**Background**
Operators of business jets and regional aircraft move them in crowded hangars and on short aprons. A tractor with a towbar needs a driver, a wing walker and room to turn. A maker of airfield ground equipment wants a low, battery-driven towing tug without a towbar. One person walks beside it with a radio remote.

**Goals**
- Pick up, move and set down an aircraft by its nose wheels, with nobody reaching under it.
- Aircraft up to 20 t, with 2,500 kg on the nose wheels.
- Accept twin nose tyres of 340 to 500 mm diameter and up to 600 mm across the pair. Ahead of the leg stands a torque link up to 220 mm wide, which nothing may touch.
- Carry the tyres at least 120 mm clear of the ground.
- Pull 4 kN steadily and 11 kN to break away. Reach 4.5 km/h on the level.
- Turn on the spot about the nose leg.
- Make 20 tows of 150 m on one charge, and recharge overnight from a single-phase socket.

**Constraints**
- 40 tugs a year.
- Parked: at most 2.4 m wide and 2.55 m long. At most 530 mm high as it drives in under the nose.
- At most 1.6 t, with points to lift it by crane.
- Works outdoors in rain and sun.
- A burst hose or lost power must neither drop nor release the aircraft.
- With the power off, it holds the aircraft on a 3 % slope.
- An emergency stop within reach on each side, and no driving while the mains lead is plugged in.

## Design

**What the nose leg asks of the tug**

I take 25 kN for the nose load. Break-away adds a horizontal pull at the height of the nose axle, and this sizes the gates and the balance on the wheels. Below, y runs from the mouth towards the head.

**1. Put the drive wheels under the aircraft's weight**
- The tug is a U: two pods 555 mm wide beside a bay of 1,050 mm, joined by a cross body. The drive axle is at y = 430. The castors swivel at 1,820.
- With 340 mm tyres lifted, the nose axle is at y = 442. With my estimate of 1,300 kg centred near y = 1,000, the drive wheels carry (25 × 1,378 + 12.75 × 820) / 1,390 = 32 kN. Break-away at 12.5 kN then needs a friction of 0.39. Pushing shifts weight to the castors, which raises this to 0.45 with the largest tyres.
- Driving the head wheels instead would leave about 5.5 kN on them, a friction above 2. That layout fails.
- Lifted nose axles lie at 442 to 494, always behind the drive axle, so the load never tips the tug on to its mouth. At break-away the castors still keep about 2.5 kN.
- The wheels steer by running at different speeds. The turning centre is at most 64 mm from the nose leg.

**2. Wedge the tyres instead of carrying them on a platform**
- A platform must be loaded by a winch and a strap, so somebody reaches under the aircraft. I wedge the tyres between two shoes at 45° and a ramp at 50°. One pair of slopes fits every diameter.
- With the cradle level, equilibrium gives 17.7 kN on the ramp and 9.6 kN on each shoe.
- The ramp slides 200 mm on two 40 mm rods. The wedge pushes it back with 17.7 × sin 50° = 13.6 kN. Tilted at full lift and pushing the aircraft at break-away, this grows to about 21 kN, or 109 bar in the 50 mm clamp cylinder. A valve on the barrel shuts that oil in.
- The right rod guides. The left one floats sideways in slots, so the welded cradle needs no boring in line.
- Two hold-downs press rollers on the tyres with 180 N m / 0.12 m = 1.5 kN each. An accumulator lets them yield.

**3. Let the gates move outwards as they open**
- The shoes hang on two gate leaves that close behind the tyres. On a plain hinge at the leaf's rear pin, the open shoes would leave about 510 mm, too little for a 600 mm pair.
- So each leaf runs on two rollers in a J-shaped track. The bend carries the rear pin 73 mm outwards, which leaves about 660 mm. The straight part locks the leaf square.
- At break-away each leaf takes 9.7 kN. The 50/30 cylinder holds this at 9,700 / 1,257 mm² = 77 bar, behind a check valve on its port.
- A weighted hook rises into each leaf's tail as the cradle leaves its rest. It holds the gate without oil or current.
- Leaf plates and track strips are 450 HB wear steel, because they slide and roll under load.

**4. Lift by pivoting the whole cradle**
- Vertical lifting columns would take pod length from the wheels and batteries. The cradle turns on 40 mm pins behind the bay wall instead.
- The nose moment is 25 kN × 0.62 m = 15.5 kN m, plus about 2 for the cradle. Two 80 mm cylinders are rated at 20 kN m. At their shortest lever, 121 mm, that takes 164 bar against a relief at 200.
- At 14.5° the tyres rise 146 to 156 mm.
- Each side arm is a 70 × 80 × 8 box. With 340 mm tyres, the shoe's force and half the ramp's cross the arm's axis 0.46 and 0.416 m in front of its root. Their vertical parts bend it by 6.8 kN × 0.46 m + 5.7 kN × 0.416 m = 5.5 kN m, or about 130 MPa in the bare box. A strap above and one below bring this to about 80. Break-away adds about 15 %.
- The cross beam is solid 100 × 80 bar, because it carries that moment as torsion past its holes.
- Under the nose load I estimate 220 MPa at the arms' latch holes and 200 at the beam's guide holes. Break-away's 15 % makes that 253 and 230. S355 would leave 355 / 253 and 325 / 230, about 1.4 against yield, and I want 1.5. So arms and beam are S460: 460 / 253 and 410 / 230, about 1.8. Fatigue at these holes is still to be worked out.

**5. Two wheel drives that come out downwards**
- Each 2.5 kW motor drives through a 45:1 hub reducer: 405 N m rated and 1,035 peak, within the reducer's 1,200. On 330 mm tyres the pair pulls 2 × 405 / 0.165 = 4.9 kN, and 12.5 kN at peak.
- Top speed is 85 rpm, or 5.3 km/h. The motors are at constant power there, so the pull falls to about 3.3 kN.
- The tyre's middle lies between the two taper roller bearings. With 17.6 kN on the wheel, the weight bends the 60 mm spindle with 17,600 × 48.5 / 19,900 = 43 MPa. The pull and the reducer's torque at break-away bring this to about 65.
- A 20 N m spring-applied brake gives 900 N m at each wheel.

**6. A deck as low as the batteries allow**
- Four 12 V, 200 Ah blocks give 9.6 kWh. They are 218 mm high, stand on a floor at 106 mm, and their studs reach 342 mm. The deck comes to 395 mm.
- Power unit, valves and switchgear share the cross body under one cover. Gutters, drains and grommets keep water from them.

**7. Stops that need no software**
- Two mushroom buttons, the radio receiver, the charger's inhibit contact and a contact in the mains inlet open one safety relay. It drops the contactor, removes motor torque and applies the brakes by wire.
- The charger's contact needs mains voltage to open, so on a dead socket it alone would let the tug drive off with its lead. The plug itself opens the inlet's contact, which is in series. This takes an inlet for a 50 mm hole.
- By remote, the gates open and the clamp moves only with the cradle seated.

**8. Cables and hoses across the moving cradle**
- The gates' and hold-downs' hoses pass the bay wall near the lift pivot, where they move least, and follow the side arms. The hold-downs' hoses lie in a loop that lets the gates open.
- The lamps' loom is the cover's only tie, and it unplugs.

**Making 40 a year**
- Frame, cradle, ramp and leaves: laser-cut S355 and wear plate, with sawn bar and box section, which are S460 for the cross beam and side arms, welded in jigs. Castings would need patterns for a few dozen pieces. Lugs bored before welding are lined up on mandrels.
- Pins: turned 42CrMo4, hardened and tempered, ground.
- Hatches: punched and embossed aluminium. Cover: laser-cut aluminium with one fold.
- Ramp pads: acetal sheet bent hot.
- Bought: motors, reducers, brakes, tyres, castors, cylinders, valves, batteries, charger and controllers.

**Assembly and service**
1. Weld and paint the frame.
2. Build each drive on the bench, lift it in from below and bolt it. It leaves the same way for a new tyre.
3. Lower the cradle into the bay and slide it back until its levers pass the wall. Fit the clamp cylinder, pivot pins and lift cylinders.
4. Set the rollers in their tracks and slide the leaves over them from the mouth. Press in the front pins, set the gate cylinders in place, press in the rear pins that connect them, and shim the circlips.
5. Fit batteries, hydraulics, controls and looms.
6. Fit hatches and cover, then proof-load with a dummy nose leg.

**Check against the brief**
- Pick-up by remote, nobody underneath: to be tested.
- Nose load 2,500 kg: lift met, 17.5 of 20 kN m; clamp met, 109 of its cylinder's 210 bar; structure short of margin at the leaf gussets' rear welds (see the last trade-off), to be proof-loaded once they are stronger.
- Aircraft of 20 t: to be tested.
- Tyres 340 to 500 mm, 600 across: met in width, about 660 mm. The largest tyre needs an estimated 130 of the clamp's 135 mm opening; to be tested.
- Torque link: met in width, 260 mm notch; depth to be tested on aircraft.
- Lift 120 mm: 146 mm before the tyres settle in the wedge; under load, to be tested.
- Pull 4 and 11 kN: not shown yet. The drives' 4.9 and 12.5 kN leave 0.9 and 1.5 for the tug's own rolling, or 2.4 and 4 % of the 38 kN on its wheels; this drag and the grip on wet ground are to be measured.
- 4.5 km/h: met while the tow and the tug's own rolling need no more than 2 × 2.5 kW × 0.96 / 1.25 m/s = 3.8 kN; to be tested with a full aircraft.
- Turning about the leg: met within 64 mm.
- 20 tows: 20 × 150 m × 4 kN = 3.3 kWh, about 4.4 from the battery's 9.6; met by calculation, as 80 % discharge leaves 3.3 for the tug's own rolling, empty returns and lifts.
- Overnight charge: met, about 5 h at 20 A for the tows' 4.4 kWh, or 8 h after 80 % discharge, plus the final phase.
- Size: met, 2,160 × 2,300 mm and 476 mm high.
- Mass 1.6 t: 1.3 t estimated; to be weighed. Crane points: met, shackle holes under both hatches; to be proof-loaded.
- Rain and sun: to be tested.
- Burst hose or lost power: to be tested; the valves on the lift, clamp and gate cylinders and the hooks are there for it.
- 3 % slope: met by the brakes, 10.9 kN against 6.3; the tyres need a friction of about 0.2, to be tested in the wet.
- Stops on both sides: met, one on each pod, about 280 mm in from the tug's side.
- No driving with the mains lead plugged in: met, on a dead socket too, because the plug itself opens a contact in the inlet.
- 40 a year: met, none of the pieces we make needs a casting pattern or mould.

**Trade-offs, all still open**
- Lowered shoes clear the ground by only about 20 mm, so an empty tug can't cross higher door rails. The buyer must say how high his stand; if need be, the control must let the cradle rise empty, which it now refuses without a gripped tyre.
- Lifted, the gate cheeks rise to about 0.65 m behind the tyres. I need the height of the belly and gear doors there from the buyer; if they hang lower, the cheeks must be cut down.
- The arms run 25 mm from the pod walls, which leaves no room for a roll joint on uneven ground. Wheels and nose tyres are then loaded unequally; these loads must be worked out for the steps and cross-falls of the buyer's aprons.
- I estimate 300 MPa at the leaf gusset's rear weld at break-away, against 345 at yield for 20 mm plate. This weld, the cross beam's guide holes and the arms' latch holes get strain gauges in the proof test. The weld I don't accept as it stands: its margin is 345 / 300 = 1.15. It must be strengthened to 1.5 against yield, which means 345 / 1.5 = 230 MPa, and checked for fatigue, as every tow loads it. It will cost some mass; the gussets pass the tracks' bends with under 10 mm to spare, so their fit must be checked too.

**Open points**

The model below still lacks this, and it holds up its release:
- more strength in the leaf gussets

design.py (build123d, millimetres) builds the pieces and their assembly, and ends with product, the parts list, where each made piece names the folder of its shop programs. Its other words: bodies: what moves as one, the first standing still; joins: how the copies of a body hold; joints: a tree, each at 0 in the pose drawn; stops: copies that meet at the end of a range; loops: pins that close a linkage; couples: gears, screws, belts and cables; followers: pushed along until they touch; rolls: how it runs on the floor; cables: drawn only; order: each copy with the way it comes from, and how far; show: about six seconds of the product at work; along: threaded on before the wire is fixed; carries: the load of its use; yearly: how many are made in a year; spec: the ratings, loads, sizes and flows of such a product; drives: what moves each axis; tools: tool points with their payload. Part 1 of 6:

FILE: design.py
"""Remote-controlled towbarless aircraft tug. x runs across, y from the mouth to the head, z up."""
import math

from build123d import *


SIDES = (1, -1)  # right, left
X, Y, Z = Vector(1, 0, 0), Vector(0, 1, 0), Vector(0, 0, 1)
UP = (Align.CENTER, Align.CENTER, Align.MIN)
DOWN = (Align.CENTER, Align.CENTER, Align.MAX)
PLAY = 0.05  # running clearance, taken off each pin and shaft
PRESS = 0.04  # a bearing cup's seat is this much smaller
SEAT = 0.03  # a gate's pin is this much larger in the lug that keeps it from turning
JIG_PLAY = 0.2  # lugs that are bored first and then welded on a mandrel are this much over their pin's size
LEAD = 1  # lead-in chamfer
EDGE_BREAK = 0.3  # on the cut edges of the plates and sheets that a hand meets
SHIM, LEAF_SHIM = 3, 4  # packs of shim rings behind the circlips, chosen at assembly to suit the plates as rolled, welded and painted
CLEAR = {3: 3.4, 4: 4.5, 5: 5.5, 6: 6.6, 8: 9, 10: 11, 12: 13.5, 16: 17.5, 20: 22}  # clearance holes
PITCH = {3: 0.5, 4: 0.7, 5: 0.8, 6: 1, 8: 1.25, 10: 1.5, 12: 1.75, 16: 2, 20: 2.5}  # coarse threads

# Frame
HALF, BAY, LENGTH = 1080, 525, 2240  # half the width, half the bay
SKIRT, DECK = 100, 395
NOSE_SLOPE, NOSE_R, NOSE_END = 15, 130, 182  # the head has the same profile
SKIN_T, INNER_T, OUTER_T, BULKHEAD_T, FLOOR_T, CROSS_T = 4, 10, 8, 10, 6, 10
TOP, FLOOR = DECK - SKIN_T, SKIRT + FLOOR_T
POD_W, POD_MID = HALF - BAY, (HALF + BAY) / 2
POD_IN, POD_OUT = BAY + INNER_T, HALF - OUTER_T
BAY_Y, MID_Y, REAR_Y = 1000, 1555, 2005  # bay wall
POD_BULKHEADS, POD_BULKHEAD_TOP, HAUNCH = (NOSE_END, BAY_Y, MID_Y), 320, 75  # the haunch passes the pod's moment to the cross body
POD_FLOOR_Y = 785
SEAT_W, SEAT_T, SEAT_Y = 30, 15, (NOSE_END, 2000)  # flange of the inner wall, which the hatch's rail lies on
DUCT_X, DUCT_W, DUCT_Z = 558, 26, (170, 300)  # cable way beside the batteries
LINK_LEAD_Y, MAIN_LEAD_Y, MAIN_LEAD_Z, LEAD_HOLE_D = 1592, 1636, 342, 22  # where the battery cables pass the inner walls
DRIVE_LEADS, BUS_LEAD, STOP_LEAD = ((1680, 315), (1714, 315)), (1714, 240), (1714, 278)  # (y, z) of the grommets that keep the castor wells' spray out of the cross body
DOWN_SWITCH, DOWN_LEAD_Z, SWITCH_GAP = (497, 48), 125, 2  # a switch in each rest pad looks up at the stop lug, and sees it within 2 mm of seating
WALL_LEADS = [(LINK_LEAD_Y, MAIN_LEAD_Z), (MAIN_LEAD_Y, MAIN_LEAD_Z), *DRIVE_LEADS, BUS_LEAD, STOP_LEAD, (DOWN_SWITCH[1], DOWN_LEAD_Z)]
LEDGE_Y, LEDGE_Z, GUSSET_X, GUSSET_Y = 930, 325, 400, 855
REST_Z, REST_T = 155, 15  # pads that the lowered cradle stands on
HOSE_HOLE = (380, 235, 50)  # x, z, diameter
LEAD_HOLE = (470, 215)  # for the beacon's cable
GUTTER, GUTTER_T, GUTTER_Y = 25, 4, (BAY_Y + CROSS_T, REAR_Y + 40)  # an angle under each side of the cover, which drains behind the rear bulkhead
DRAIN_D, DRAINS = 16, ((281, 1520), (435, 1520), (490, 1585), (150, 1992))  # in every compartment of the cross body
SLING_X, SLING_D, SLING_Z, SLING_LUG_Y, SLING_LUG_T = 660, 30, 285, 1790, 12  # four shackle holes under the hatches, to lift the tug by

# Hatches and cover
HATCH_W, HATCH_Y, HINGE_Y, HATCH_GAP, HATCH_OPEN = 550, 184, 2017, 2, 60
HATCH_L = HINGE_Y - HATCH_GAP - HATCH_Y
TREAD_PITCH, TREAD_L, TREAD_W, TREAD_H = 42, 22, 5, 1.2  # the rolled tread is embossed
RIB, RIB_WALL, RIB_R, RIB_X, RIB_Y = 25, 2.5, 3, 150, (230, 1975)  # hatch stiffeners
RAIL_W, RAIL_T, RAIL_X, RAIL_Y = 15, 10, 258, (186, 2008)  # bars under the hatch's edges
RAIL_SCREW_Y, FRONT_SCREW_X = range(197, RAIL_Y[1], 450), 86
RAIL_SLOT = 7  # a side rail's middle screw locates it; the others pass slots of this length, under their heads
SEAT_TOP = TOP - RAIL_T
HINGE_X, HINGE_L, HINGE_W, HINGE_T, KNUCKLE, HINGE_HOLES = 148, 65, 56, 3, 14, (19, 20)
HANDLE_D, HANDLE_SPAN, HANDLE_H, HANDLE_R, HANDLE_TAP = 10, 120, 40, 15, 12
HATCH_HANDLES, COVER_HANDLES = (255, 1808), (1025, 1720)
STRIP_PLATE, STRIP_Y = (275, 55), 1698
STRUT_FOOT, STRUT_HEAD = (1804, 372), (1490, TOP - RIB / 2)  # gas spring's eyes (y, z): it hardly lifts the shut hatch, and carries it from 40 degrees on
STRUT_EYE_W, STRUT_LUG_T, STRUT_HOLE, STRUT_SPACER = 10, 10, 8.2, 10
COVER_T, COVER_R, COVER_W, COVER_Y, COVER_LIP = 4, 5, 1046, 991, 30
COVER_BLOCK = (40, 20, 20)  # tapped for the cover's screws
GUTTER_BLOCK = (20, 12, GUTTER - GUTTER_T)  # bridges the gutter, and lets the rain pass beneath
FRONT_SCREWS = [(s * 400, BAY_Y + CROSS_T + COVER_BLOCK[1] / 2) for s in SIDES]
SIDE_SCREWS = [(s * (BAY - GUTTER_BLOCK[2] / 2), y) for s in SIDES for y in range(1120, REAR_Y, 390)]
COVER_SCREWS = FRONT_SCREWS + SIDE_SCREWS
COVER_L = HINGE_Y - HATCH_GAP - COVER_Y
PLINTH, PLINTH_Y, PLINTH_T, PANEL_T = (245, 200), 1850, 6, 3
FOAM_T, FOAM_SQUEEZED = 3, 2  # closed-cell gaskets
PANEL_SCREWS, PLINTH_WINDOW = (220, 175), (210, 165, 30)
LAMP_SPREAD, PANEL_HOLE = (81, 58), 22.3
LAMPS = [(i * LAMP_SPREAD[0], PLINTH_Y + j * LAMP_SPREAD[1]) for i, j in ((-1, 0), (0, 1), (1, 0), (0, -1))]
STOP_Y = 2040
PLATE_T = 1
DATA_PLATE, DATA_AT = (172, 180), (-314, 1895)
RATING_PLATE, RATING_AT = (215, 195), (332, 1877)
WARNING_PLATE, WARNING_AT = (155, 155), (285, 1114)
SMALL_PLATE, SMALL_PLATES = (175, 105), ((-309, 1734), (332, 1690))
NOTICE, NOTICES = (135, 92), ((-287, 1241), (0, 1340), (0, 1135), (282, 1243))
BEACON, BEACON_D, BEACON_SCREW_R = (451, 943), 90, 17
AERIAL_UP, SWITCH_UP = 100, 160  # up the head's slope

# Drive modules
AXLE_Y = 430  # ahead of the nose wheels for every tyre size and at every lift, so that their load never tips the tug onto its mouth
TYRE_D, TYRE_W, HUB_D = 330, 127, 203.2  # press-on tyre 13 x 5 x 8 inch
TYRE_PRESS = 0.08  # the steel band is sold 0.4 under the hub's size, and is drawn as it has stretched
AXLE_Z, RATIO = TYRE_D / 2, 45
CARRIER_HALF, CARRIER_T, CARRIER_Z = 174, 12, (105, 340)
FOOT_W, FOOT_T, FOOT_BOLTS, FOOT_LOW, FOOT_HIGH = 110, 20, 70, 135, (272, 308)
FOOT_EAR, EAR_EDGE = 75, 24  # the upper pair of bolts stands this far behind the lower one
CLEAT_W, CLEAT_T, CLEAT_BOLTS = 50, 10, (150, 290)
MOUNT_X, MOUNT_T, MOUNT_R, MOUNT_TOP, PILOT_D = 748, 20, 90, 300, 100
BOLT_R, SPINDLE_BOLTS = 72, range(0, 360, 60)
MOTOR_FLANGE, MOTOR_BOLTS = (130, 206, 12), (104, 180)  # screwed from its own side, so the motor comes off with the hub left on
MOTOR_D, MOTOR_L, MOTOR_SHAFT, SUN_SHAFT = 180, 130, 25, 20
BRAKE_D, BRAKE_L, BRAKE_R, BRAKE_BOLTS = 148, 55, 66, (60, 180, 300)
ENCODER_T, ENCODER_L = 3, 18
SPINDLE_X = MOUNT_X + MOUNT_T  # the following run along the spindle from its flange's back
PILOT_L, FLANGE_D, FLANGE_T, SPINDLE_BORE = 8, 176, 18, 30
SEAL_D, SEAL_W, SEAL_LAND_END, SHOULDER_D, SHOULDER = 90, 12, 48, 72, 53
BEARING_D, BEARING_OD, BEARING_W = 60, 110, 23.75  # taper roller bearing 30212
HUB_AT, HUB_L, HUB_BORE, OUTER_SEAT = 34, 131, 96, 132
JOURNAL_END, NUT_W, THREAD_END, SQUARE_AF, SQUARE_D, SPINDLE_END = 154, 11, 172, 44, 55, 200  # KM12 nut, M60 x 2
SQUARE_AT, SQUARE_PLAY, NUT_PITCH = THREAD_END + 2, 0.2, 2  # the reducer's socket is sold to 0.1
REDUCER_D, REDUCER_L, REDUCER_FLANGE, REDUCER_BOLT_R = 145, 105, 12, 86
SHAFT_END = 245
CASTOR_Y, CASTOR_D, CASTOR_W, CASTOR_H, CASTOR_TRAIL = 1820, 200, 50, 235, 55
CASTOR_PLATE, CASTOR_HOLES, CASTOR_PLATE_T = (140, 110), (105, 80), 8
CLEAT_Y = [AXLE_Y + e * (CARRIER_HALF + CARRIER_T / 2) - CARRIER_T / 2 - CLEAT_T for e in (-1, 1)]  # both in front of their plates, so the module needs no fitted gap
SHELF_Y, SHELF_T = (1735, 1965), 12

# Cradle and lift
ARM_X, ARM_W, ARM_H, ARM_WALL, ARM_Y, ARM_Z, TUBE_R = 430, 70, 80, 8, 115, 150, 12
ARM_TOP, ARM_HOLE = ARM_Z + ARM_H / 2, (ARM_X + ARM_W / 2, 25)
ARM_CAP_T, ARM_GROMMET, GROMMET_D = 3, (-2, -7), 40  # where the hold-down's hoses leave the arm, from its middle
BEAM_Y, BEAM_W, BEAM_HALF = 888, 100, ARM_X + ARM_W  # solid, because it carries each arm's moment as torsion past the holes
STRAP_T, STRAP_Y, STRAP_X = 10, 660, 405  # a strap above and below ties each arm to the beam
PIVOT, CRANK_PIN, LIFT = (1060, 275), (1070, 148), 14.5
LIFT_X, LEVER_T, LEVER_GAP, WEB_T, WEB_GAP, WEB_TOP = 281, 20, 42, 15, 106, 335
PIVOT_D, BOSS_D, BOSS_L, LIFT_PIN_D, LIFT_BORE, LIFT_STROKE = 40, 60, WEB_GAP - 2, 35, 80, 35
PIN_FLANGE, PIN_FLANGE_T, LOCK_OUT = 28, 8, 8  # a lift pin's flange is this much wider than the pin; its lock screw stands this far outside
LIFT_CLOSED, LIFT_TILT, LIFT_SLACK = 260, 10, 3.5  # the pistons land on their glands at full lift
LIFT_BUSH, LIFT_BUSH_L = 39, 40  # wrapped bushes 35 x 39 x 40 in the cylinders' eyes
LEVER_Z, LEVER_WINDOW_R = (113, 317), 12
WEB_WINDOW = (1390, 1520, 130, 270)
BLOCK_Y, BLOCK_H = (105, 290), 50
STOP_BOLT, STOP_LUG_Z, STOP_LUG_T = (492, 78), 195, 20

# Gate tracks and leaves
TRACK_X, TRACK_Y, TRACK_Z, TRACK_H, CHANNEL = 405, 80, 181.5, 89, 30
TRACK_END, ROOT_L = 291, 80
OUTER_STRIP, INNER_STRIP = (127, 15, 142), (84, 10, 128)  # inside radius, thickness, sweep; the channel widens to 35 round the bend, for the scatter of rolling
FRONT_PIN, REAR_PIN, ANCHOR_Y = 105, 195, 560
ROLLER_D, ROLLER_PIN_D, EYE_PIN_D = 29, 20, 25
ROLLER_BUSH, ROLLER_BUSH_L = 23, 25  # wrapped bushes 20 x 23 x 25
LEAF_Z, LOWER_T, WEB_H, UPPER_T = 160, 20, 91, 20
LEAF_TOP = LEAF_Z + LOWER_T + WEB_H + UPPER_T
LEAF_TIP, LEAF_ROOT, LEAF_BACK, LEAF_WEB_T, UPPER_FRONT, LOWER_FRONT = 25, 338, 125, 25, 88, 95
UPPER_CORNER, LOWER_CORNER = 342, 345  # where the plates' back edges end, beside the hold-down's cylinder
GUSSET_T, GUSSET_RUN = 20, (105, 212)  # ties the leaf's plates together beside the track
FINGER_ROOT, FINGER_TIP, FINGER_W = 207, -17, 34
LEAF_BOLT = (196, 106.5)  # on the left leaf only
GATE_BORE, GATE_TUBE, GATE_ROD, GATE_STROKE, GATE_EYE, GATE_EYE_W, EYE_GAP = 50, 63, 30, 225, 64, 40, 4
GATE_AXIS_Z = LEAF_TOP + EYE_GAP + GATE_EYE_W / 2
RING_D, RING_W, BALL_D, BALL_W, EYE_SHOULDER = 42, 16, 35.5, 20, 38  # a spherical plain bearing GE25 in each eye lets the leaf pitch on its track
ANCHOR_EYE, ANCHOR_EYE_W, ANCHOR_LUG_T, ANCHOR_LUG_HALF, POST_T, POST_L = 62, 22, 25, 30, 20, 140
ANCHOR_LUG_Z = GATE_AXIS_Z - BALL_W / 2 - SHIM - ANCHOR_LUG_T
GATE_SWITCH, GATE_SWITCH_D, GATE_SWITCH_L, TAB_Y, TAB_T = (358, 169), 18, 80, 275, 10  # sure to 6.5 mm; the loaded leaf pitches its 2 mm gap open to 4

# Gate latches: a weighted lever raises a hook into each shut leaf's tail as the cradle leaves its rest, and a peg on the wall lowers it again
LATCH_AT, LATCH_SWING, LATCH_HUB, LATCH_PIN, LATCH_BUSH_L, LATCH_PLAY = (355, 163), 16, 20, 5, 10, 1
HOOK_T, HOOK_DEPTH, HOOK_NOSE, HOOK_RAKE = 15, 34, (224, 249), 3
HOOK_X, WEIGHT_X = ARM_X - LATCH_PLAY - HOOK_T, ARM_X + ARM_W + LATCH_PLAY
WEIGHT_T, WEIGHT_L, WEIGHT_H = 10, 230, 70
PEG_D, PEG_L, PEG_Y = 20, 22, 420
TAIL_X, TAIL_Y = (390, HOOK_X - 3), (258, 280)  # the tail's spine, and the bar across its end that the hook catches

# Hold-downs and shoes
UNIT_X, CHEEK_GAP, CHEEK_T, LINK_T, LINK_GAP = 222, 102, 25, 20, 60
HOLD_PIVOT, HOLD_ANGLE, HOLD_ARM, HOLD_TIE, HOLD_SWING = (205, 343), 55, 120, 72, 80
HOLD_SHAFT, HOLD_ROLLER_D, LINK_W, TIE_D, TIE_SPIGOT, TIE_SPIGOT_L, CROSS_PIN = 25, 55, 52, 30, 20, 18, 6
COLLAR_L, INNER_ROLLER_L, MIDDLE_ROLLER_L, OUTER_ROLLER_L, CRANK_HUB_L = 20, 37, LINK_GAP - 1, 75, 47
CHEEK_BUSH = 28  # wrapped bush 25 x 28 x 25
CRANK_R, CRANK_ANGLE, CRANK_T, CRANK_GAP, CRANK_PIN_D = 52, 37, 10, 17, 12
HOLD_CLOSED, HOLD_STROKE = 175, 70
STOP_BLOCK, STOP_BLOCK_L, STOP_BLOCK_AT = 20, 16, 78
SHOE_PIVOT, SHOE_SWING, SHOE_DROP, SHOE_W, SHOE_HEEL, SHOE_T, SHOE_LUG_T, SHOE_PIN_D = (226, 131), 20, 35, 280, 30, 12, 15, 25
SHOE_KNEE, SHOE_R, SHOE_SLOPE, SHOE_TREAD, SHOE_NOSE_D = 56, 36, 45, 88, 16  # every tyre lies on the sloping tread, which ends in a round bar

# Ramp and clamp slide
RAMP_T, RAMP_LIP, RAMP_KNEE, RAMP_TOP, RAMP_END, RAMP_SLOPES = 8, 35, (703, 183), 378, 813, (50, 78)
KNEE_R, ROLL_R, RAMP_HALF, RAMP_LOW_HALF, RAMP_STEP = 20, 72, 390, 350, 45
NOTCH_LOW, NOTCH_HIGH, NOTCH_DROP = 130, 167, 1
PAD_T, PAD_OUT, PAD_SCREW_X, PAD_SCREW_RUN = 6, 285, (180, 255), (-150, 75)  # screws up the slope from the knee
RAMP_BEAM_Y, RAMP_BEAM_T, RAMP_BEAM_HALF, RAMP_BEAM_Z, RAMP_RIB_X, RAMP_RIB_T = 720, 25, 428, (75, 195), (140, 295), 15
RIB_SLOT = 40  # the ribs drop this far into slots of the beam, so that they keep their width at the ramp's knee
GUIDE_X, GUIDE_D, GUIDE_SPIGOT, HOUSING_Y, HOUSING_L, GUIDE_LUG_Y, GUIDE_LUG_T = 385, 40, 30, 550, 197, 460, 20
GUIDE_PLAY, GUIDE_SLOT, GUIDE_SOCKET = 0.5, 5, 25  # the right rod guides the ramp; the left one floats sideways in slots
RAMP_SWITCH_Y = 612  # over the right guide housing, which it sees while the clamp is within 60 mm
CLAMP_RANGE, CLAMP_TUBE, CLAMP_FLANGE, CLAMP_BOLTS = (-65, 135), 60, (120, 64, 24), (90, 44)
CLAMP_BORE, CLAMP_ROD, CLAMP_ENTRY, CLAMP_PILOT, CLAMP_TAP = 50, 30, 50, 30, 20  # flanged at its gland, behind the cross beam
CLAMP_SPIGOT, CLAMP_HOLE, CLAMP_WASHER = 20, 24, (37, 21, 3)  # the cylinder's rod floats in the ramp's beam

# Supply, controls and hydraulics
BATTERY, BATTERY_X, BATTERY_Y, BATTERY_POSTS = (238, 522, 218), (690, 950), 1281, (65, 220)
BATTERY_PLAY = 3  # all round each case, which is sold to 2 mm
CLAMP_BARS, CLAMP_BAR, POST_D, POST_GAP = (1150, 1400), (440, 40, 8), 16, 4
BASE_T = 4  # foot flange of the bought units
UNITS = {  # middle (x, y) and pitch of the fixing screws (x, y; 0: on the middle line)
    "Power unit": ((-150, 1665), (60, 156)),
    "Valve bank": ((0, 1450), (280, 136)),
    "Control box": ((-282, 1875), (340, 170)),
    "Charger": ((120, 1915), (240, 110)),
    "Main fuse": ((450, 1790), (0, 110)),
    "Contactor": ((330, 1910), (0, 110)),
    "Minus bar": ((300, 1700), (150, 0)),
    "Branch fuses": ((300, 1790), (110, 0)),
}
EARTH, LUG_T = (-42, 1988), 2  # the mains earth's own screw, on a bare spot of the floor
MAINS_GLAND, AERIAL_LEAD = (-20, 180), (0, 260)  # (x, z) in the rear bulkhead
INLET_X, INLET_D = -90, 50  # mains inlet, beside the aerial, with room for a contact that the plug opens
KEY_X, ISOLATOR_X, ISOLATOR_D, ISOLATOR_STUD, SWITCH_LEAD_Z = 250, 434, 50, 16, 290  # key switch and isolator, worked from outside the head
HEAD_HOLES = ((0, AERIAL_UP, CLEAR[12]), (INLET_X, AERIAL_UP, INLET_D + 0.3), (KEY_X, SWITCH_UP, PANEL_HOLE), (ISOLATOR_X, SWITCH_UP, ISOLATOR_D + 0.3))
REAR_LEADS = [AERIAL_LEAD, *[(x, SWITCH_LEAD_Z) for x in (KEY_X, ISOLATOR_X - ISOLATOR_STUD, ISOLATOR_X + ISOLATOR_STUD)]]
CONTROLLER = ((720, 890), (170, 120))
BOX, BOX_T, END_T, RIM_W, RIM_T = (400, 210, 110), 2, 4, 15, 5  # welded tight all round
BOX_LIFT = 10  # spacers keep the box off a wet floor
SEAL_RING, SEAL_BORE, SEAL_LIP = (11, 8.25, 1), 6.7, 0.15  # a bonded seal under each of its screws
ENTRY_Y, ENTRY_Z, ENTRY_PLATE, ENTRY_WINDOW, ENTRY_SCREWS = 20, 65, (147, 58, 12), (112, 36), (130, 32)  # cut-out and screws as for a 24-pole connector
ENTRY_COLUMNS, ENTRY_PITCH = 8, (13, 11)
ENTRIES = {  # each lead has a membrane of its own: diameters, row by row from the top
    "minus": 4, "pump": 5, "valves": 7, "beacon": 5, "mirror": 4, "contactor": 5, "key": 4, "aerial": 3,
    "left drive": 6, "right drive": 6, "left safe": 6, "right safe": 6, "left stop": 5, "right stop": 5, "ramp": 3, "grip": 4,
    "left gate": 3, "charger lamp": 4, "right gate": 3, "inhibit": 4, "left down": 3, "right down": 3,
}
SOCKET_Y, SOCKET_D, SOCKET_FLANGE, SOCKET_TAIL, PLUG_L, VENT_D = -80, 16, 4, 15, 50, 12  # M12 socket for the cover's lamps; breather
BOARD, BOARD_AT, BOARD_HOLES, STANDOFF_D, STANDOFF_H, STANDOFF_TAP = (200, 100, 1.6), (70, -20), (190, 90), 4.2, 10, 7
PLUGS = {  # the board's sockets: x, y, pins
    "supply": (-71, 40, 2), "safety": (-59, 40, 2), "valves": (-30, 40, 11), "contactor": (15, 40, 2), "pump": (35, 40, 2), "beacon": (53, 40, 2), "ramp": (67, 40, 3), "grip": (82, 40, 3),
    "receiver": (-59, -40, 4), "right drive": (-38, -40, 4), "left drive": (-17, -40, 4), "lamps": (15, -40, 4),
    "right gate": (32, -40, 3), "left gate": (47, -40, 3), "right down": (62, -40, 3), "left down": (77, -40, 3),
}
BOX_UNITS = {"Converter": ((-128, -45), (0, 88)), "Safety relay": ((-65, -33), (0, 118)), "Receiver": ((-85, 66), (124, 0))}


# Helpers

def polar(r, angle, about=(0, 0)):
    return (about[0] + r * math.cos(math.radians(angle)), about[1] + r * math.sin(math.radians(angle)))


def sin(angle):
    return math.sin(math.radians(angle))


def cos(angle):
    return math.cos(math.radians(angle))


def tan(angle):
    return math.tan(math.radians(angle))


def grid(pitch, about=(0, 0)):
    """Four corners, or two ends where one pitch is 0."""
    return sorted({(about[0] + i * pitch[0] / 2, about[1] + j * pitch[1] / 2) for i in SIDES for j in SIDES})


def outline(*corners):
    """A closed outline through corners (x, y) or (x, y, radius)."""
    with BuildSketch() as sketch:
        Polygon(*[c[:2] for c in corners], align=None)
        for x, y, radius in [c for c in corners if len(c) == 3]:
            fillet(sketch.vertices().sort_by_distance((x, y, 0))[0], radius)
    return sketch.sketch


def holes(d, *points):
    with Locations(*points):
        Circle(d / 2, mode=Mode.SUBTRACT)


def window(x0, x1, y0, y1, radius):
    with Locations(((x0 + x1) / 2, (y0 + y1) / 2)):
        RectangleRounded(abs(x1 - x0), abs(y1 - y0), radius, mode=Mode.SUBTRACT)


def aim(point, way, across=None):
    """A place whose z axis points along way."""
    way = Vector(way)
    return Plane(point, x_dir=across or (Y if abs(way.X) > 0.9 else X), z_dir=way).location


def rod(d, start, end, at=(0, 0, 0), way=Z, mode=Mode.ADD):
    """A round bar or bore from start to end along way."""
    with Locations(aim(Vector(at) + Vector(way) * start, way)):
        Cylinder(d / 2, end - start, align=UP, mode=mode)


def bore(d, start, end, at=(0, 0, 0), way=Z):
    rod(d, start, end, at, way, Mode.SUBTRACT)


def tapped(d, depth, at, way):
    """A blind tapped hole, drilled three pitches deeper."""
    core, drilled = d - PITCH[d], depth + 3 * PITCH[d]
    bore(d, 0, depth, at, way)
    bore(core, 0, drilled, at, way)
    with Locations(aim(Vector(at) + Vector(way) * drilled, way)):
        Cone(core / 2, 0, core / 2 / tan(59), align=UP, mode=Mode.SUBTRACT)


def block(size, at=(0, 0, 0), mode=Mode.ADD):
    with Locations(at):
        Box(*size, align=UP, mode=mode)


def rims(part, d, *heights):
    """The circular edges of that diameter at those heights."""
    return [e for e in part.edges().filter_by(GeomType.CIRCLE)
            if abs(2 * e.radius - d) < 0.2 and any(abs(e.arc_center.Z - z) < 0.01 for z in heights) and math.hypot(e.arc_center.X, e.arc_center.Y) < 0.01]


def break_edges(part, holes_from=math.inf):
    """Breaks the outline and the windows on both end faces, and the holes from a diameter up."""
    faces = part.faces().sort_by(Axis.Z)
    edges = [edge for face in (faces[0], faces[-1]) for edge in face.edges()]
    chamfer([edge for edge in edges if not edge.is_closed or round(2 * edge.radius, 2) >= holes_from], EDGE_BREAK)


def break_bent_edges(part, thickness):
    """Breaks a bent sheet's outline on both faces; the corners across its thickness stay."""
    def is_cut(edge):
        first, second = (face.normal_at(edge @ 0.5) for face in part.faces() if edge in face.edges())
        return first.get_angle(second) > 45 and edge.length > thickness + EDGE_BREAK

    chamfer(part.edges().filter_by(is_cut), EDGE_BREAK)


def plate(size, thickness, radius=0):
    with BuildPart() as part:
        with BuildSketch():
            RectangleRounded(*size, radius) if radius else Rectangle(*size)
        extrude(amount=thickness)
    return part.part


def label_plate(size):
    with BuildPart() as label:
        with BuildSketch():
            RectangleRounded(*size, 3)
        extrude(amount=PLATE_T)
        chamfer(label.edges().group_by(Axis.Z)[-1], EDGE_BREAK)
    return label.part


def box_tube(width, height, wall, radius, length):
    with BuildPart() as tube:
        with BuildSketch():
            RectangleRounded(width, height, radius)
            RectangleRounded(width - 2 * wall, height - 2 * wall, radius - wall, mode=Mode.SUBTRACT)
        extrude(amount=length)
    return tube.part


def sleeve(outside, inside, length, lead=LEAD):
    with BuildPart() as part:
        rod(outside, 0, length)
        bore(inside, 0, length)
        chamfer(part.edges().filter_by(GeomType.CIRCLE), lead)
    return part.part


CLIPS = {  # DIN 471: thickness, groove diameter, groove width, width, lug, shaft beyond the groove
    12: (1, 11.5, 1.1, 1.8, 3.3, 3), 20: (1.2, 19, 1.3, 2.6, 4, 3), 25: (1.2, 23.9, 1.3, 3, 4.4, 3),
    30: (1.5, 28.6, 1.6, 3.5, 5, 4), 35: (1.5, 33, 1.6, 3.9, 5.6, 4), 40: (1.75, 37.5, 1.85, 4.4, 6, 5),
}
END_PLAY = 0.3  # between a circlip and what it holds
SHIM_RINGS = {20: 28, 25: 35, 30: 42, 35: 45}  # DIN 988: bore, outside


def clip_end(d):
    """Length of a pin beyond what it holds."""
    return END_PLAY + CLIPS[d][2] + CLIPS[d][5]


def clip_groove(d, face, way):
    """A circlip's groove beyond the face at that height."""
    _, root, width, *_ = CLIPS[d]
    with BuildSketch(Plane.XZ) as section:
        with Locations((root / 2 + 2, face + way * (END_PLAY + width / 2))):
            Rectangle(4, width)
    revolve(section.sketch, Axis.Z, mode=Mode.SUBTRACT)


WIDE_HEAD, LOW_HEAD, SMALL_HEAD = (44, 5), (32, 3), (18, 3)
FLAT_OUT, KEEPER_PLAY = 0.5, 0.3  # a slip pin's head has a flat this far outside its shank; a welded keeper stands this far off the flat
PIN_KEEPER, CRANK_KEEPER = (10, 5, 20), (8, 4, 14)


def pin(steps, grooves, head=None):
    """A pin along z from its steps (diameter, start, end), its circlips (size, face, way) and a head (diameter, height) under z = 0."""
    with BuildPart() as part:
        for step in steps:
            rod(*step)
        first = (head[0], -head[1]) if head else steps[0][:2]
        if head:
            rod(*first, 0)
        shoulders = [(d, end) for (d, _, end), (after, _, _) in zip(steps, steps[1:]) if d - after > LEAD]
        chamfer([e for d, z in (first, *shoulders, steps[-1][::2]) for e in rims(part, d, z)], LEAD)
        for groove in grooves:
            clip_groove(*groove)
    return part.part


def slip_pin(head, d, grip):
    """Pushed in by hand up to its head, and kept by a circlip; what it holds lies between z = 0 and grip."""
    return [(d - PLAY, 0, grip + clip_end(d))], [(d, grip, 1)], head


def flatted_pin(d, sizes):
    """The flat on its head, toward -x, keeps it from turning in its lugs."""
    head_d, high = sizes[2]
    with BuildPart() as part:
        add(pin(*sizes))
        block((head_d, head_d, high), (-(d + head_d) / 2 - FLAT_OUT, 0, -high), Mode.SUBTRACT)
    return part.part


def make_pin_keeper():
    return plate(PIN_KEEPER[:2], PIN_KEEPER[2])


def make_crank_keeper():
    return plate(CRANK_KEEPER[:2], CRANK_KEEPER[2])


def headed_pin(head, d, grip, seat):
    """Pressed into the first lug up to its head."""
    return [(d + SEAT, 0, seat), (d - PLAY, seat, grip + clip_end(d))], [(d, grip, 1)], head


# Frame: laser-cut S355, MAG-welded in a jig and painted as one

def nose_line(inset):
    """Foot and knee of the nose's profile, that far inside the skin."""
    foot = polar(inset, -NOSE_SLOPE, (0, SKIRT))
    return foot, (foot[0] + (DECK - inset - foot[1]) * tan(NOSE_SLOPE), DECK - inset, NOSE_R - inset)


def wall_profile():
    knee = nose_line(SKIN_T)[1]
    toe = SKIN_T / cos(NOSE_SLOPE)
    return outline((toe, SKIRT), (LENGTH - toe, SKIRT), (LENGTH - knee[0], *knee[1:]), knee)


def foot_holes(high):
    """(y, z) of a foot's bolts, from its carrier side."""
    return [(back + i * FOOT_BOLTS / 2, z) for i in (-1, 1) for back, z in ((0, FOOT_LOW), (FOOT_EAR, high))]


def foot_bolts():
    """(y, z) of the bolts that hold a drive module to the inner wall."""
    return [(AXLE_Y + end * (CARRIER_HALF + CARRIER_T / 2) + y, z) for end, high in zip((-1, 1), FOOT_HIGH) for y, z in foot_holes(high)]


def make_inner_wall():
    with BuildPart() as wall:
        with BuildSketch():
            add(wall_profile())
            holes(CLEAR[16], *foot_bolts())
            holes(LEAD_HOLE_D, *WALL_LEADS)
        extrude(amount=INNER_T)
        break_edges(wall)
    return wall.part


def make_outer_wall():
    with BuildPart() as wall:
        extrude(wall_profile(), amount=OUTER_T)
        break_edges(wall)
    return wall.part


def skin_section(end):
    with BuildSketch() as section:
        add(outline(*nose_line(0), (end, DECK), (end, TOP), *nose_line(SKIN_T)[::-1]))
    return Plane.YZ * section.sketch


def make_nose_skin():
    with BuildPart() as skin:
        extrude(skin_section(NOSE_END), amount=POD_W / 2, both=True)
        break_bent_edges(skin, SKIN_T)
    return skin.part


HEAD_END = LENGTH - HINGE_Y - HATCH_GAP
SKIN_SCREWS = [(i * HINGE_X + j * HINGE_HOLES[1], LENGTH - HINGE_Y - HINGE_HOLES[0]) for i in SIDES for j in SIDES]


def make_head_skin():
    with BuildPart() as skin:
        extrude(skin_section(HEAD_END), amount=POD_W / 2, both=True)
        break_bent_edges(skin, SKIN_T)
        bore(PANEL_HOLE, TOP, DECK, (0, LENGTH - STOP_Y, 0))  # stop button
        for x, y in SKIN_SCREWS:
            bore(CLEAR[5], TOP, DECK, (x, y, 0))  # hinges
    return skin.part


def make_centre_skin():
    with BuildPart() as skin:
        extrude(skin_section(HEAD_END), amount=BAY, both=True)
        break_bent_edges(skin, SKIN_T)
        for x, up, d in HEAD_HOLES:  # aerial, mains inlet, key switch and isolator
            bore(d, 0, SKIN_T, (-x, *polar(up, 90 - NOSE_SLOPE, (0, SKIRT))), (0, *polar(1, -NOSE_SLOPE)))
    return skin.part


def make_pod_bulkhead():
    with BuildPart() as wall:
        with BuildSketch():
            add(outline((POD_IN, FLOOR), (POD_OUT, FLOOR), (POD_OUT, POD_BULKHEAD_TOP), (POD_IN + HAUNCH, POD_BULKHEAD_TOP, 30), (POD_IN + SEAT_W, SEAT_TOP - SEAT_T), (POD_IN, SEAT_TOP - SEAT_T)))
            window(DUCT_X - DUCT_W / 2, DUCT_X + DUCT_W / 2, *DUCT_Z, 10)
            holes(SLING_D, (SLING_X, SLING_Z))
        extrude(amount=BULKHEAD_T)
        break_edges(wall)
    return wall.part


def make_hatch_seat():
    return plate((SEAT_W, SEAT_T), SEAT_Y[1] - SEAT_Y[0])


POST_X = sum(BATTERY_X) / 2


def make_pod_floor():
    with BuildPart() as floor:
        with BuildSketch():
            add(outline((POD_IN, POD_FLOOR_Y), (POD_OUT, POD_FLOOR_Y), (POD_OUT, MID_Y + 15), (POD_IN, MID_Y + 15)))
            holes(POST_D + 0.3, *[(POST_X, y) for y in CLAMP_BARS])
            holes(6, *grid(CONTROLLER[1], CONTROLLER[0]))  # M6
            holes(DRAIN_D, (POST_X, BATTERY_Y))
        extrude(amount=FLOOR_T)
        break_edges(floor, DRAIN_D)
    return floor.part


def make_battery_frame():  # a U round both batteries, which the outer wall closes
    front, inner = BAY_Y + BULKHEAD_T, BATTERY_X[0] - BATTERY[0] / 2 - BATTERY_PLAY
    near, far = (BATTERY_Y + e * (BATTERY[1] / 2 + BATTERY_PLAY) for e in (-1, 1))
    with BuildPart() as frame:
        extrude(outline((POD_IN, front), (POD_OUT, front), (POD_OUT, near), (inner, near, 3), (inner, far, 3), (POD_OUT, far), (POD_OUT, MID_Y), (POD_IN, MID_Y)), amount=FLOOR_T)
    return frame.part


def make_castor_shelf():
    with BuildPart() as shelf:
        with BuildSketch():
            add(outline((POD_IN, SHELF_Y[0]), (POD_OUT, SHELF_Y[0]), (POD_OUT, SHELF_Y[1]), (POD_IN, SHELF_Y[1])))
            holes(10, *grid(CASTOR_HOLES, (POD_MID, CASTOR_Y)))  # M10
        extrude(amount=SHELF_T)
        break_edges(shelf)
    return shelf.part


def make_strut_lug():
    drop = STRUT_FOOT[1] - CASTOR_H - SHELF_T
    with BuildPart() as lug:
        with BuildSketch():
            add(outline((-22, -drop), (22, -drop), (14, 13, 10), (-14, 13, 10)))
            holes(STRUT_HOLE, (0, 0))
        extrude(amount=STRUT_LUG_T)
    return lug.part


def make_sling_lug():
    drop = SLING_Z - CASTOR_H - SHELF_T
    with BuildPart() as lug:
        with BuildSketch():
            add(outline((-45, -drop), (45, -drop), (30, 35, 28), (-30, 35, 28)))
            holes(SLING_D, (0, 0))
        extrude(amount=SLING_LUG_T)
    return lug.part


def make_cleat():
    with BuildPart() as cleat:
        with BuildSketch():
            add(outline((POD_OUT - CLEAT_W, CARRIER_Z[0], 10), (POD_OUT, CARRIER_Z[0]), (POD_OUT, CARRIER_Z[1]), (POD_OUT - CLEAT_W, CARRIER_Z[1], 10)))
            holes(CLEAR[12], *[(POD_OUT - CLEAT_W / 2, z) for z in CLEAT_BOLTS])
        extrude(amount=CLEAT_T)
    return cleat.part


def inner_bulkhead():
    """Notched at both top corners for the gutters."""
    half = [(BAY, FLOOR), (BAY, TOP - GUTTER), (BAY - GUTTER, TOP - GUTTER), (BAY - GUTTER, TOP)]
    return outline(*half, *[(-x, z) for x, z in half[::-1]])


def make_gutter():
    with BuildPart() as gutter:
        extrude(outline((0, 0), (GUTTER, 0), (GUTTER, GUTTER_T), (GUTTER_T, GUTTER_T), (GUTTER_T, GUTTER), (0, GUTTER)), amount=GUTTER_Y[1] - GUTTER_Y[0])
    return gutter.part


def make_bay_wall():
    with BuildPart() as wall:
        with BuildSketch():
            add(outline((-BAY, SKIRT), (BAY, SKIRT), (BAY, TOP), (-BAY, TOP)))
            for s in SIDES:
                window(s * (LIFT_X - WEB_GAP / 2), s * (LIFT_X + WEB_GAP / 2), LEVER_Z[0] - 3, LEVER_Z[1] + 4, LEVER_WINDOW_R)  # lift levers
                holes(HOSE_HOLE[2], (s * HOSE_HOLE[0], HOSE_HOLE[1]))
                window(s * (ARM_HOLE[0] - 22), s * (ARM_HOLE[0] + 22), ARM_Z - 22, ARM_TOP, 15)
            window(-66, 66, LEVER_Z[0] - 3, 225, 10)  # clamp cylinder
            holes(LEAD_HOLE_D, LEAD_HOLE)
        extrude(amount=CROSS_T)
        break_edges(wall)
    return wall.part


BEACON_SCREWS = [polar(BEACON_SCREW_R, a, BEACON) for a in (0, 180)]


def make_ledge():
    with BuildPart() as ledge:
        with BuildSketch():
            add(outline((-BAY, BAY_Y), (-BAY, GUSSET_Y), (-GUSSET_X, LEDGE_Y, 120), (GUSSET_X, LEDGE_Y, 120), (BAY, GUSSET_Y), (BAY, BAY_Y)))
            holes(12, BEACON)
            holes(CLEAR[5], *BEACON_SCREWS)
        extrude(amount=CROSS_T)
        break_edges(ledge)
    return ledge.part


def make_mid_bulkhead():
    with BuildPart() as wall:
        with BuildSketch():
            add(inner_bulkhead())
            window(-190, 190, 250, 360, 25)
            for s in SIDES:
                window(s * 400, s * 495, 270, 360, 25)
        extrude(amount=CROSS_T)
    return wall.part


def make_rear_bulkhead():  # keeps spray from the switchgear
    with BuildPart() as wall:
        with BuildSketch():
            add(inner_bulkhead())
            holes(16, MAINS_GLAND)  # M16 x 1.5
            holes(LEAD_HOLE_D, *REAR_LEADS)
        extrude(amount=CROSS_T)
    return wall.part


BOX_FEET = grid(*UNITS["Control box"][::-1])
FLOOR_SCREWS = [p for middle, pitch in UNITS.values() for p in grid(pitch, middle) if p not in BOX_FEET]


def make_centre_floor():
    front, rear = BAY_Y + CROSS_T, REAR_Y + 30
    with BuildPart() as floor:
        with BuildSketch():
            add(outline((-BAY, front), (BAY, front), (BAY, rear), (-BAY, rear)))
            window(-55, 55, front + 30, front + 250, 20)  # the clamp cylinder's tail dips here
            holes(6, *FLOOR_SCREWS, *BOX_FEET, EARTH)  # M6
            holes(DRAIN_D, *[(s * x, y) for s in SIDES for x, y in DRAINS])
        extrude(amount=FLOOR_T)
        break_edges(floor, DRAIN_D)
    return floor.part


LIFT_ANCHOR = polar(LIFT_CLOSED + LIFT_SLACK, LIFT_TILT, CRANK_PIN)
LOCK_SCREWS = [(y + d / 2 + LOCK_OUT, z) for d, (y, z) in ((PIVOT_D, PIVOT), (LIFT_PIN_D, LIFT_ANCHOR))]


def make_lift_web():
    front = BAY_Y + CROSS_T
    with BuildPart() as web:
        with BuildSketch():
            add(outline((front, FLOOR), (MID_Y, FLOOR), (MID_Y, WEB_TOP), (front, WEB_TOP)))
            holes(PIVOT_D + JIG_PLAY, PIVOT)
            holes(LIFT_PIN_D + JIG_PLAY, LIFT_ANCHOR)
            holes(52, CRANK_PIN)  # the rod's pin is fitted through here
            holes(6, *LOCK_SCREWS)  # M6
            window(*WEB_WINDOW, 25)
        extrude(amount=WEB_T)
    return web.part


DOWN_SWITCH_AT = (DOWN_SWITCH[0] - STOP_BOLT[0], DOWN_SWITCH[1] - STOP_BOLT[1])


def make_rest_pad():
    wall, front = BAY - STOP_BOLT[0], DOWN_SWITCH_AT[1] - 22
    with BuildPart() as pad:
        with BuildSketch():
            add(outline((-25, front, 20), (wall, front), (wall, 20), (-25, 20, 10)))
            holes(12, DOWN_SWITCH_AT)  # M12 x 1
        extrude(amount=REST_T)
    return pad.part


def make_latch_peg():
    with BuildPart() as peg:
        rod(PEG_D, 0, PEG_L)
    return peg.part


POST_H, POST_THREAD = FLOOR_T + BATTERY[2] - POST_GAP, (8, 20)


def make_battery_post():
    with BuildPart() as post:
        rod(POST_D, 0, POST_H)
        chamfer(post.edges().filter_by(GeomType.CIRCLE), LEAD)
        tapped(*POST_THREAD, (0, 0, POST_H), -Z)
    return post.part


def make_battery_bar():
    with BuildPart() as bar:
        with BuildSketch():
            RectangleRounded(*CLAMP_BAR[:2], 8)
            holes(CLEAR[8], (0, 0))
        extrude(amount=CLAMP_BAR[2])
    return bar.part


# Hatches, cover and fittings

HATCH_SCREWS = [(i * HINGE_X + j * HINGE_HOLES[1], HINGE_Y - HINGE_HOLES[0] - HATCH_Y) for i in SIDES for j in SIDES]
HATCH_SCREWS += [(s * HANDLE_SPAN / 2, y - HATCH_Y) for s in SIDES for y in HATCH_HANDLES]
RAIL_SCREWS = [(s * RAIL_X, y - HATCH_Y) for s in SIDES for y in RAIL_SCREW_Y] + [(s * FRONT_SCREW_X, RAIL_Y[0] + RAIL_W / 2 - HATCH_Y) for s in SIDES]
HATCH_SLOTS = [(s * RAIL_X, y - HATCH_Y) for s in SIDES for y in RAIL_SCREW_Y if y != RAIL_SCREW_Y[len(RAIL_SCREW_Y) // 2]]
HATCH_SCREWS += [p for p in RAIL_SCREWS if p not in HATCH_SLOTS]
SIDE_RAIL = (0, RAIL_Y[1] - RAIL_Y[0], [y - RAIL_Y[0] for y in RAIL_SCREW_Y])  # start, end and screws
FRONT_RAIL = (RAIL_W / 2 + 1 - RAIL_X, RAIL_X - RAIL_W / 2 - 1, [s * FRONT_SCREW_X for s in SIDES])


def tread():
    """(x, y, angle) of the hatch's raised lugs, which stop short of handles, hinges and plate."""
    across, along = round(HATCH_W / TREAD_PITCH) - 1, round(HATCH_L / TREAD_PITCH) - 1
    spots = [((i - (across - 1) / 2) * TREAD_PITCH, HATCH_L / 2 + (j - (along - 1) / 2) * TREAD_PITCH, 45 * (-1) ** (i + j)) for j in range(along) for i in range(across)]
    bare = [(s * HANDLE_SPAN / 2, y - HATCH_Y, 24, 24) for s in SIDES for y in HATCH_HANDLES] + [(s * HINGE_X, HATCH_L, 50, 45) for s in SIDES]
    bare.append((0, STRIP_Y - HATCH_Y, STRIP_PLATE[0] / 2 + 13, STRIP_PLATE[1] / 2 + 13))
    return [p for p in spots if not any(abs(p[0] - x) < w and abs(p[1] - y) < h for x, y, w, h in bare)]


def make_hatch():
    with BuildPart() as lug:
        with BuildSketch():
            Rectangle(TREAD_L + 2 * TREAD_H, TREAD_W + 2 * TREAD_H)
        extrude(amount=TREAD_H, taper=45)
    with BuildPart() as hatch:
        with BuildSketch():
            Rectangle(HATCH_W, HATCH_L, align=(Align.CENTER, Align.MIN))
            holes(CLEAR[5], *HATCH_SCREWS)
        extrude(amount=SKIN_T)
        break_edges(hatch)
        with BuildSketch():
            with Locations(*HATCH_SLOTS):
                SlotOverall(RAIL_SLOT, CLEAR[5], rotation=90)
        extrude(amount=SKIN_T, mode=Mode.SUBTRACT)
        for z, mode in ((SKIN_T, Mode.ADD), (0, Mode.SUBTRACT)):
            with Locations(*[Location((x, y, z), angle) for x, y, angle in tread()]):
                add(lug.part, clean=False, mode=mode)
    return hatch.part


def make_hatch_rib():
    with BuildPart() as rib:
        add(box_tube(RIB, RIB, RIB_WALL, RIB_R, RIB_Y[1] - RIB_Y[0]))
        bore(STRUT_HOLE, -RIB, RIB, (0, 0, STRUT_HEAD[0] - RIB_Y[0]), X)  # gas spring's bolt
    return rib.part


def hatch_rail(start, end, screws):
    with BuildPart() as rail:
        block((RAIL_W, RAIL_T, end - start), (0, 0, start))
        for z in screws:
            bore(5, -RAIL_T, RAIL_T, (0, 0, z), Y)  # M5
    return rail.part


def make_side_rail():
    return hatch_rail(*SIDE_RAIL)


def make_front_rail():
    return hatch_rail(*FRONT_RAIL)


COVER_HOLES = [(s * HANDLE_SPAN / 2, y - COVER_Y) for s in SIDES for y in COVER_HANDLES]

def make_centre_cover():
    back, top = COVER_L, COVER_T
    section = outline((0, top - COVER_LIP), (COVER_T, top - COVER_LIP), (COVER_T, 0, COVER_R), (back, 0), (back, top), (0, top, COVER_R + COVER_T))
    with BuildPart() as cover:
        extrude(Plane.YZ * section, amount=COVER_W / 2, both=True)
        break_bent_edges(cover, COVER_T)
        with BuildSketch():
            with Locations(*COVER_HOLES):
                Circle(CLEAR[5] / 2)
            with Locations(*[(x, y - COVER_Y) for x, y in COVER_SCREWS]):
                Circle(CLEAR[6] / 2)
            with Locations((0, PLINTH_Y - COVER_Y)):
                RectangleRounded(*PLINTH_WINDOW)  # under the lamps
        extrude(amount=COVER_T, mode=Mode.SUBTRACT)
    return cover.part


def make_cover_block():
    with BuildPart() as part:
        block(COVER_BLOCK)
        bore(6, 0, COVER_BLOCK[2])  # M6
    return part.part


def make_gutter_block():
    with BuildPart() as part:
        block(GUTTER_BLOCK)
        bore(6, -GUTTER_BLOCK[1], GUTTER_BLOCK[1], (0, 0, GUTTER_BLOCK[2] / 2), Y)  # M6
    return part.part


def make_lamp_plinth():
    with BuildPart() as plinth:
        with BuildSketch():
            RectangleRounded(*PLINTH, 4)
            RectangleRounded(*PLINTH_WINDOW, mode=Mode.SUBTRACT)
            holes(4, *grid(PANEL_SCREWS))  # M4
        extrude(amount=PLINTH_T)
    return plinth.part


def make_lamp_panel():
    with BuildPart() as panel:
        with BuildSketch():
            RectangleRounded(PLINTH[0] - 4, PLINTH[1] - 4, 4)
            holes(CLEAR[4], *grid(PANEL_SCREWS))
            holes(PANEL_HOLE, *[(x, y - PLINTH_Y) for x, y in LAMPS])
        extrude(amount=PANEL_T)
    return panel.part


def make_panel_gasket():
    with BuildPart() as gasket:
        with BuildSketch():
            RectangleRounded(PLINTH[0] - 4, PLINTH[1] - 4, 4)
            RectangleRounded(*PLINTH_WINDOW, mode=Mode.SUBTRACT)
            holes(CLEAR[4], *grid(PANEL_SCREWS))
        extrude(amount=FOAM_T)
    return gasket.part


def make_handle():
    half, high = HANDLE_SPAN / 2, HANDLE_H - HANDLE_D / 2
    with BuildPart() as handle:
        with BuildLine(Plane.XZ):
            FilletPolyline((-half, 0), (-half, high), (half, high), (half, 0), radius=HANDLE_R)
        with BuildSketch(Plane((-half, 0, 0))):
            Circle(HANDLE_D / 2)
        sweep()
        for s in SIDES:
            tapped(5, HANDLE_TAP, (s * half, 0, 0), Z)
    return handle.part


def make_strip_plate():
    return label_plate(STRIP_PLATE)


def make_data_plate():
    return label_plate(DATA_PLATE)


def make_rating_plate():
    return label_plate(RATING_PLATE)


def make_warning_plate():
    return label_plate(WARNING_PLATE)


def make_small_plate():
    return label_plate(SMALL_PLATE)


def make_notice_plate():
    return label_plate(NOTICE)


# Drive modules: each is built on the bench and lifted in from below; round pieces have z outboard and x up

def make_carrier_side():
    inner, outer = POD_IN + FOOT_T, POD_OUT - 2
    with BuildPart() as side:
        with BuildSketch():
            add(outline((inner, CARRIER_Z[0]), (outer, CARRIER_Z[0]), (outer, CARRIER_Z[1]), (inner, CARRIER_Z[1])))
            holes(12, *[(POD_OUT - CLEAT_W / 2, z) for z in CLEAT_BOLTS])  # M12
            window(inner + 45, MOUNT_X - 35, 190, 305, 25)  # cable way
            window(SPINDLE_X + 45, outer - 85, 160, 290, 25)
        extrude(amount=CARRIER_T)
        break_edges(side)
    return side.part


def carrier_foot(high):
    half, (low, top) = FOOT_W / 2, CARRIER_Z
    with BuildPart() as foot:
        with BuildSketch():
            add(outline((-half, low, 10), (half, low, 10), (half, high - EAR_EDGE, 20), (half + FOOT_EAR, high - EAR_EDGE, 20), (half + FOOT_EAR, top, 10), (-half, top, 10)))
            holes(16, *foot_holes(high))  # M16
        extrude(amount=FOOT_T)
    return foot.part


def make_front_foot():
    return carrier_foot(FOOT_HIGH[0])


def make_rear_foot():
    return carrier_foot(FOOT_HIGH[1])


def make_motor_mount():
    low, high = CARRIER_Z[0] - AXLE_Z, MOUNT_TOP - AXLE_Z
    with BuildPart() as mount:
        with BuildSketch():
            add(outline((low, -CARRIER_HALF), (high, -CARRIER_HALF), (high, CARRIER_HALF), (low, CARRIER_HALF), (low, 120, 40), (-MOUNT_R, 60, 40), (-MOUNT_R, -60, 40), (low, -120, 40)))
            holes(PILOT_D, (0, 0))
            holes(12, *[polar(BOLT_R, a) for a in SPINDLE_BOLTS])  # M12
            holes(10, *grid(MOTOR_BOLTS))  # M10
        extrude(amount=MOUNT_T)
        break_edges(mount)
    return mount.part


def make_spindle():
    with BuildPart() as spindle:
        rod(PILOT_D - PLAY, -PILOT_L, 0)
        rod(FLANGE_D, 0, FLANGE_T)
        rod(SEAL_D, 0, SEAL_LAND_END)
        rod(SHOULDER_D, 0, SHOULDER)
        rod(BEARING_D, 0, THREAD_END)  # M60 x 2 beyond the outer bearing
        rod(SQUARE_D, 0, SPINDLE_END)
        bore(SPINDLE_BORE, -PILOT_L, SPINDLE_END)
        chamfer(rims(spindle, PILOT_D, -PILOT_L) + rims(spindle, FLANGE_D, 0, FLANGE_T) + rims(spindle, SQUARE_D, SPINDLE_END), LEAD)
        chamfer(rims(spindle, SEAL_D, SEAL_LAND_END) + rims(spindle, BEARING_D, THREAD_END), 2 * LEAD)
        with BuildSketch(Plane.XY.offset(SQUARE_AT)):  # the square takes the reducer's reaction
            Circle(SQUARE_D)
            Rectangle(SQUARE_AF - SQUARE_PLAY, SQUARE_AF - SQUARE_PLAY, mode=Mode.SUBTRACT)
        extrude(amount=SPINDLE_END, mode=Mode.SUBTRACT)
        for a in SPINDLE_BOLTS:
            bore(CLEAR[12], 0, FLANGE_T, (*polar(BOLT_R, a), 0))
    return spindle.part


HUB_LIP, CUP_SEAT, HUB_THREAD = 208, BEARING_OD - PRESS, (10, 22)
HUB_SEATS = (SHOULDER + BEARING_W - HUB_AT, OUTER_SEAT - HUB_AT)
REDUCER_BOLTS = [polar(REDUCER_BOLT_R, a) for a in range(0, 360, 60)]


def make_wheel_hub():
    with BuildPart() as hub:
        rod(HUB_D, 0, HUB_L)
        rod(HUB_LIP, 0, HUB_L - TYRE_W)  # the tyre is pressed on up to here
        bore(HUB_BORE, 0, HUB_L)
        bore(CUP_SEAT, 0, HUB_SEATS[0])  # seal and inner bearing
        bore(CUP_SEAT, HUB_SEATS[1], HUB_L)  # outer bearing and the reducer's pilot
        chamfer(rims(hub, HUB_D, HUB_L), 2 * LEAD)
        chamfer(rims(hub, CUP_SEAT, 0, HUB_L) + rims(hub, HUB_LIP, 0), LEAD)
        for x, y in REDUCER_BOLTS:
            tapped(*HUB_THREAD, (x, y, HUB_L), -Z)
    return hub.part


def make_tyre():
    inner, band = (HUB_D - TYRE_PRESS) / 2, HUB_D / 2 + 9
    with BuildPart() as tyre:
        with BuildSketch(Plane.XZ):
            add(outline((inner, 0), (band, 0), (TYRE_D / 2, 7, 12), (TYRE_D / 2, TYRE_W - 7, 12), (band, TYRE_W), (inner, TYRE_W)))
        revolve(axis=Axis.Z)
    return tyre.part


def make_bearing_cup():
    with BuildPart() as cup:
        with BuildSketch(Plane.XZ):
            add(outline((45.5, 0), (BEARING_OD / 2, 0, 1.5), (BEARING_OD / 2, 19), (50.5, 19)))
        revolve(axis=Axis.Z)
    return cup.part


def make_bearing_cone():
    with BuildPart() as cone:  # inner ring with its rollers
        with BuildSketch(Plane.XZ):
            add(outline((BEARING_D / 2, 1.75), (36, 1.75), (36, 3.8), (46.45, 3.8), (50.45, 19), (41, 20), (41, BEARING_W), (BEARING_D / 2, BEARING_W, 2)))
        revolve(axis=Axis.Z)
    return cone.part


def make_hub_seal():
    with BuildPart() as seal:
        with BuildSketch(Plane.XZ):
            inner, outer = SEAL_D / 2, BEARING_OD / 2
            add(outline((inner + 1, 0), (outer, 0), (outer, SEAL_W), (outer - 2, SEAL_W), (outer - 2, 2), (inner + 3, 2), (inner + 3, 10), (inner + 1, 10), (inner, 8), (inner + 1, 5)))
        revolve(axis=Axis.Z)
    return seal.part


def make_spindle_nut():
    with BuildPart() as nut:
        add(sleeve(80, BEARING_D, NUT_W, 0.5))
        with PolarLocations(40, 4):
            Box(6, 7, NUT_W, align=UP, mode=Mode.SUBTRACT)
    return nut.part


REDUCER_AT = HUB_AT + HUB_L
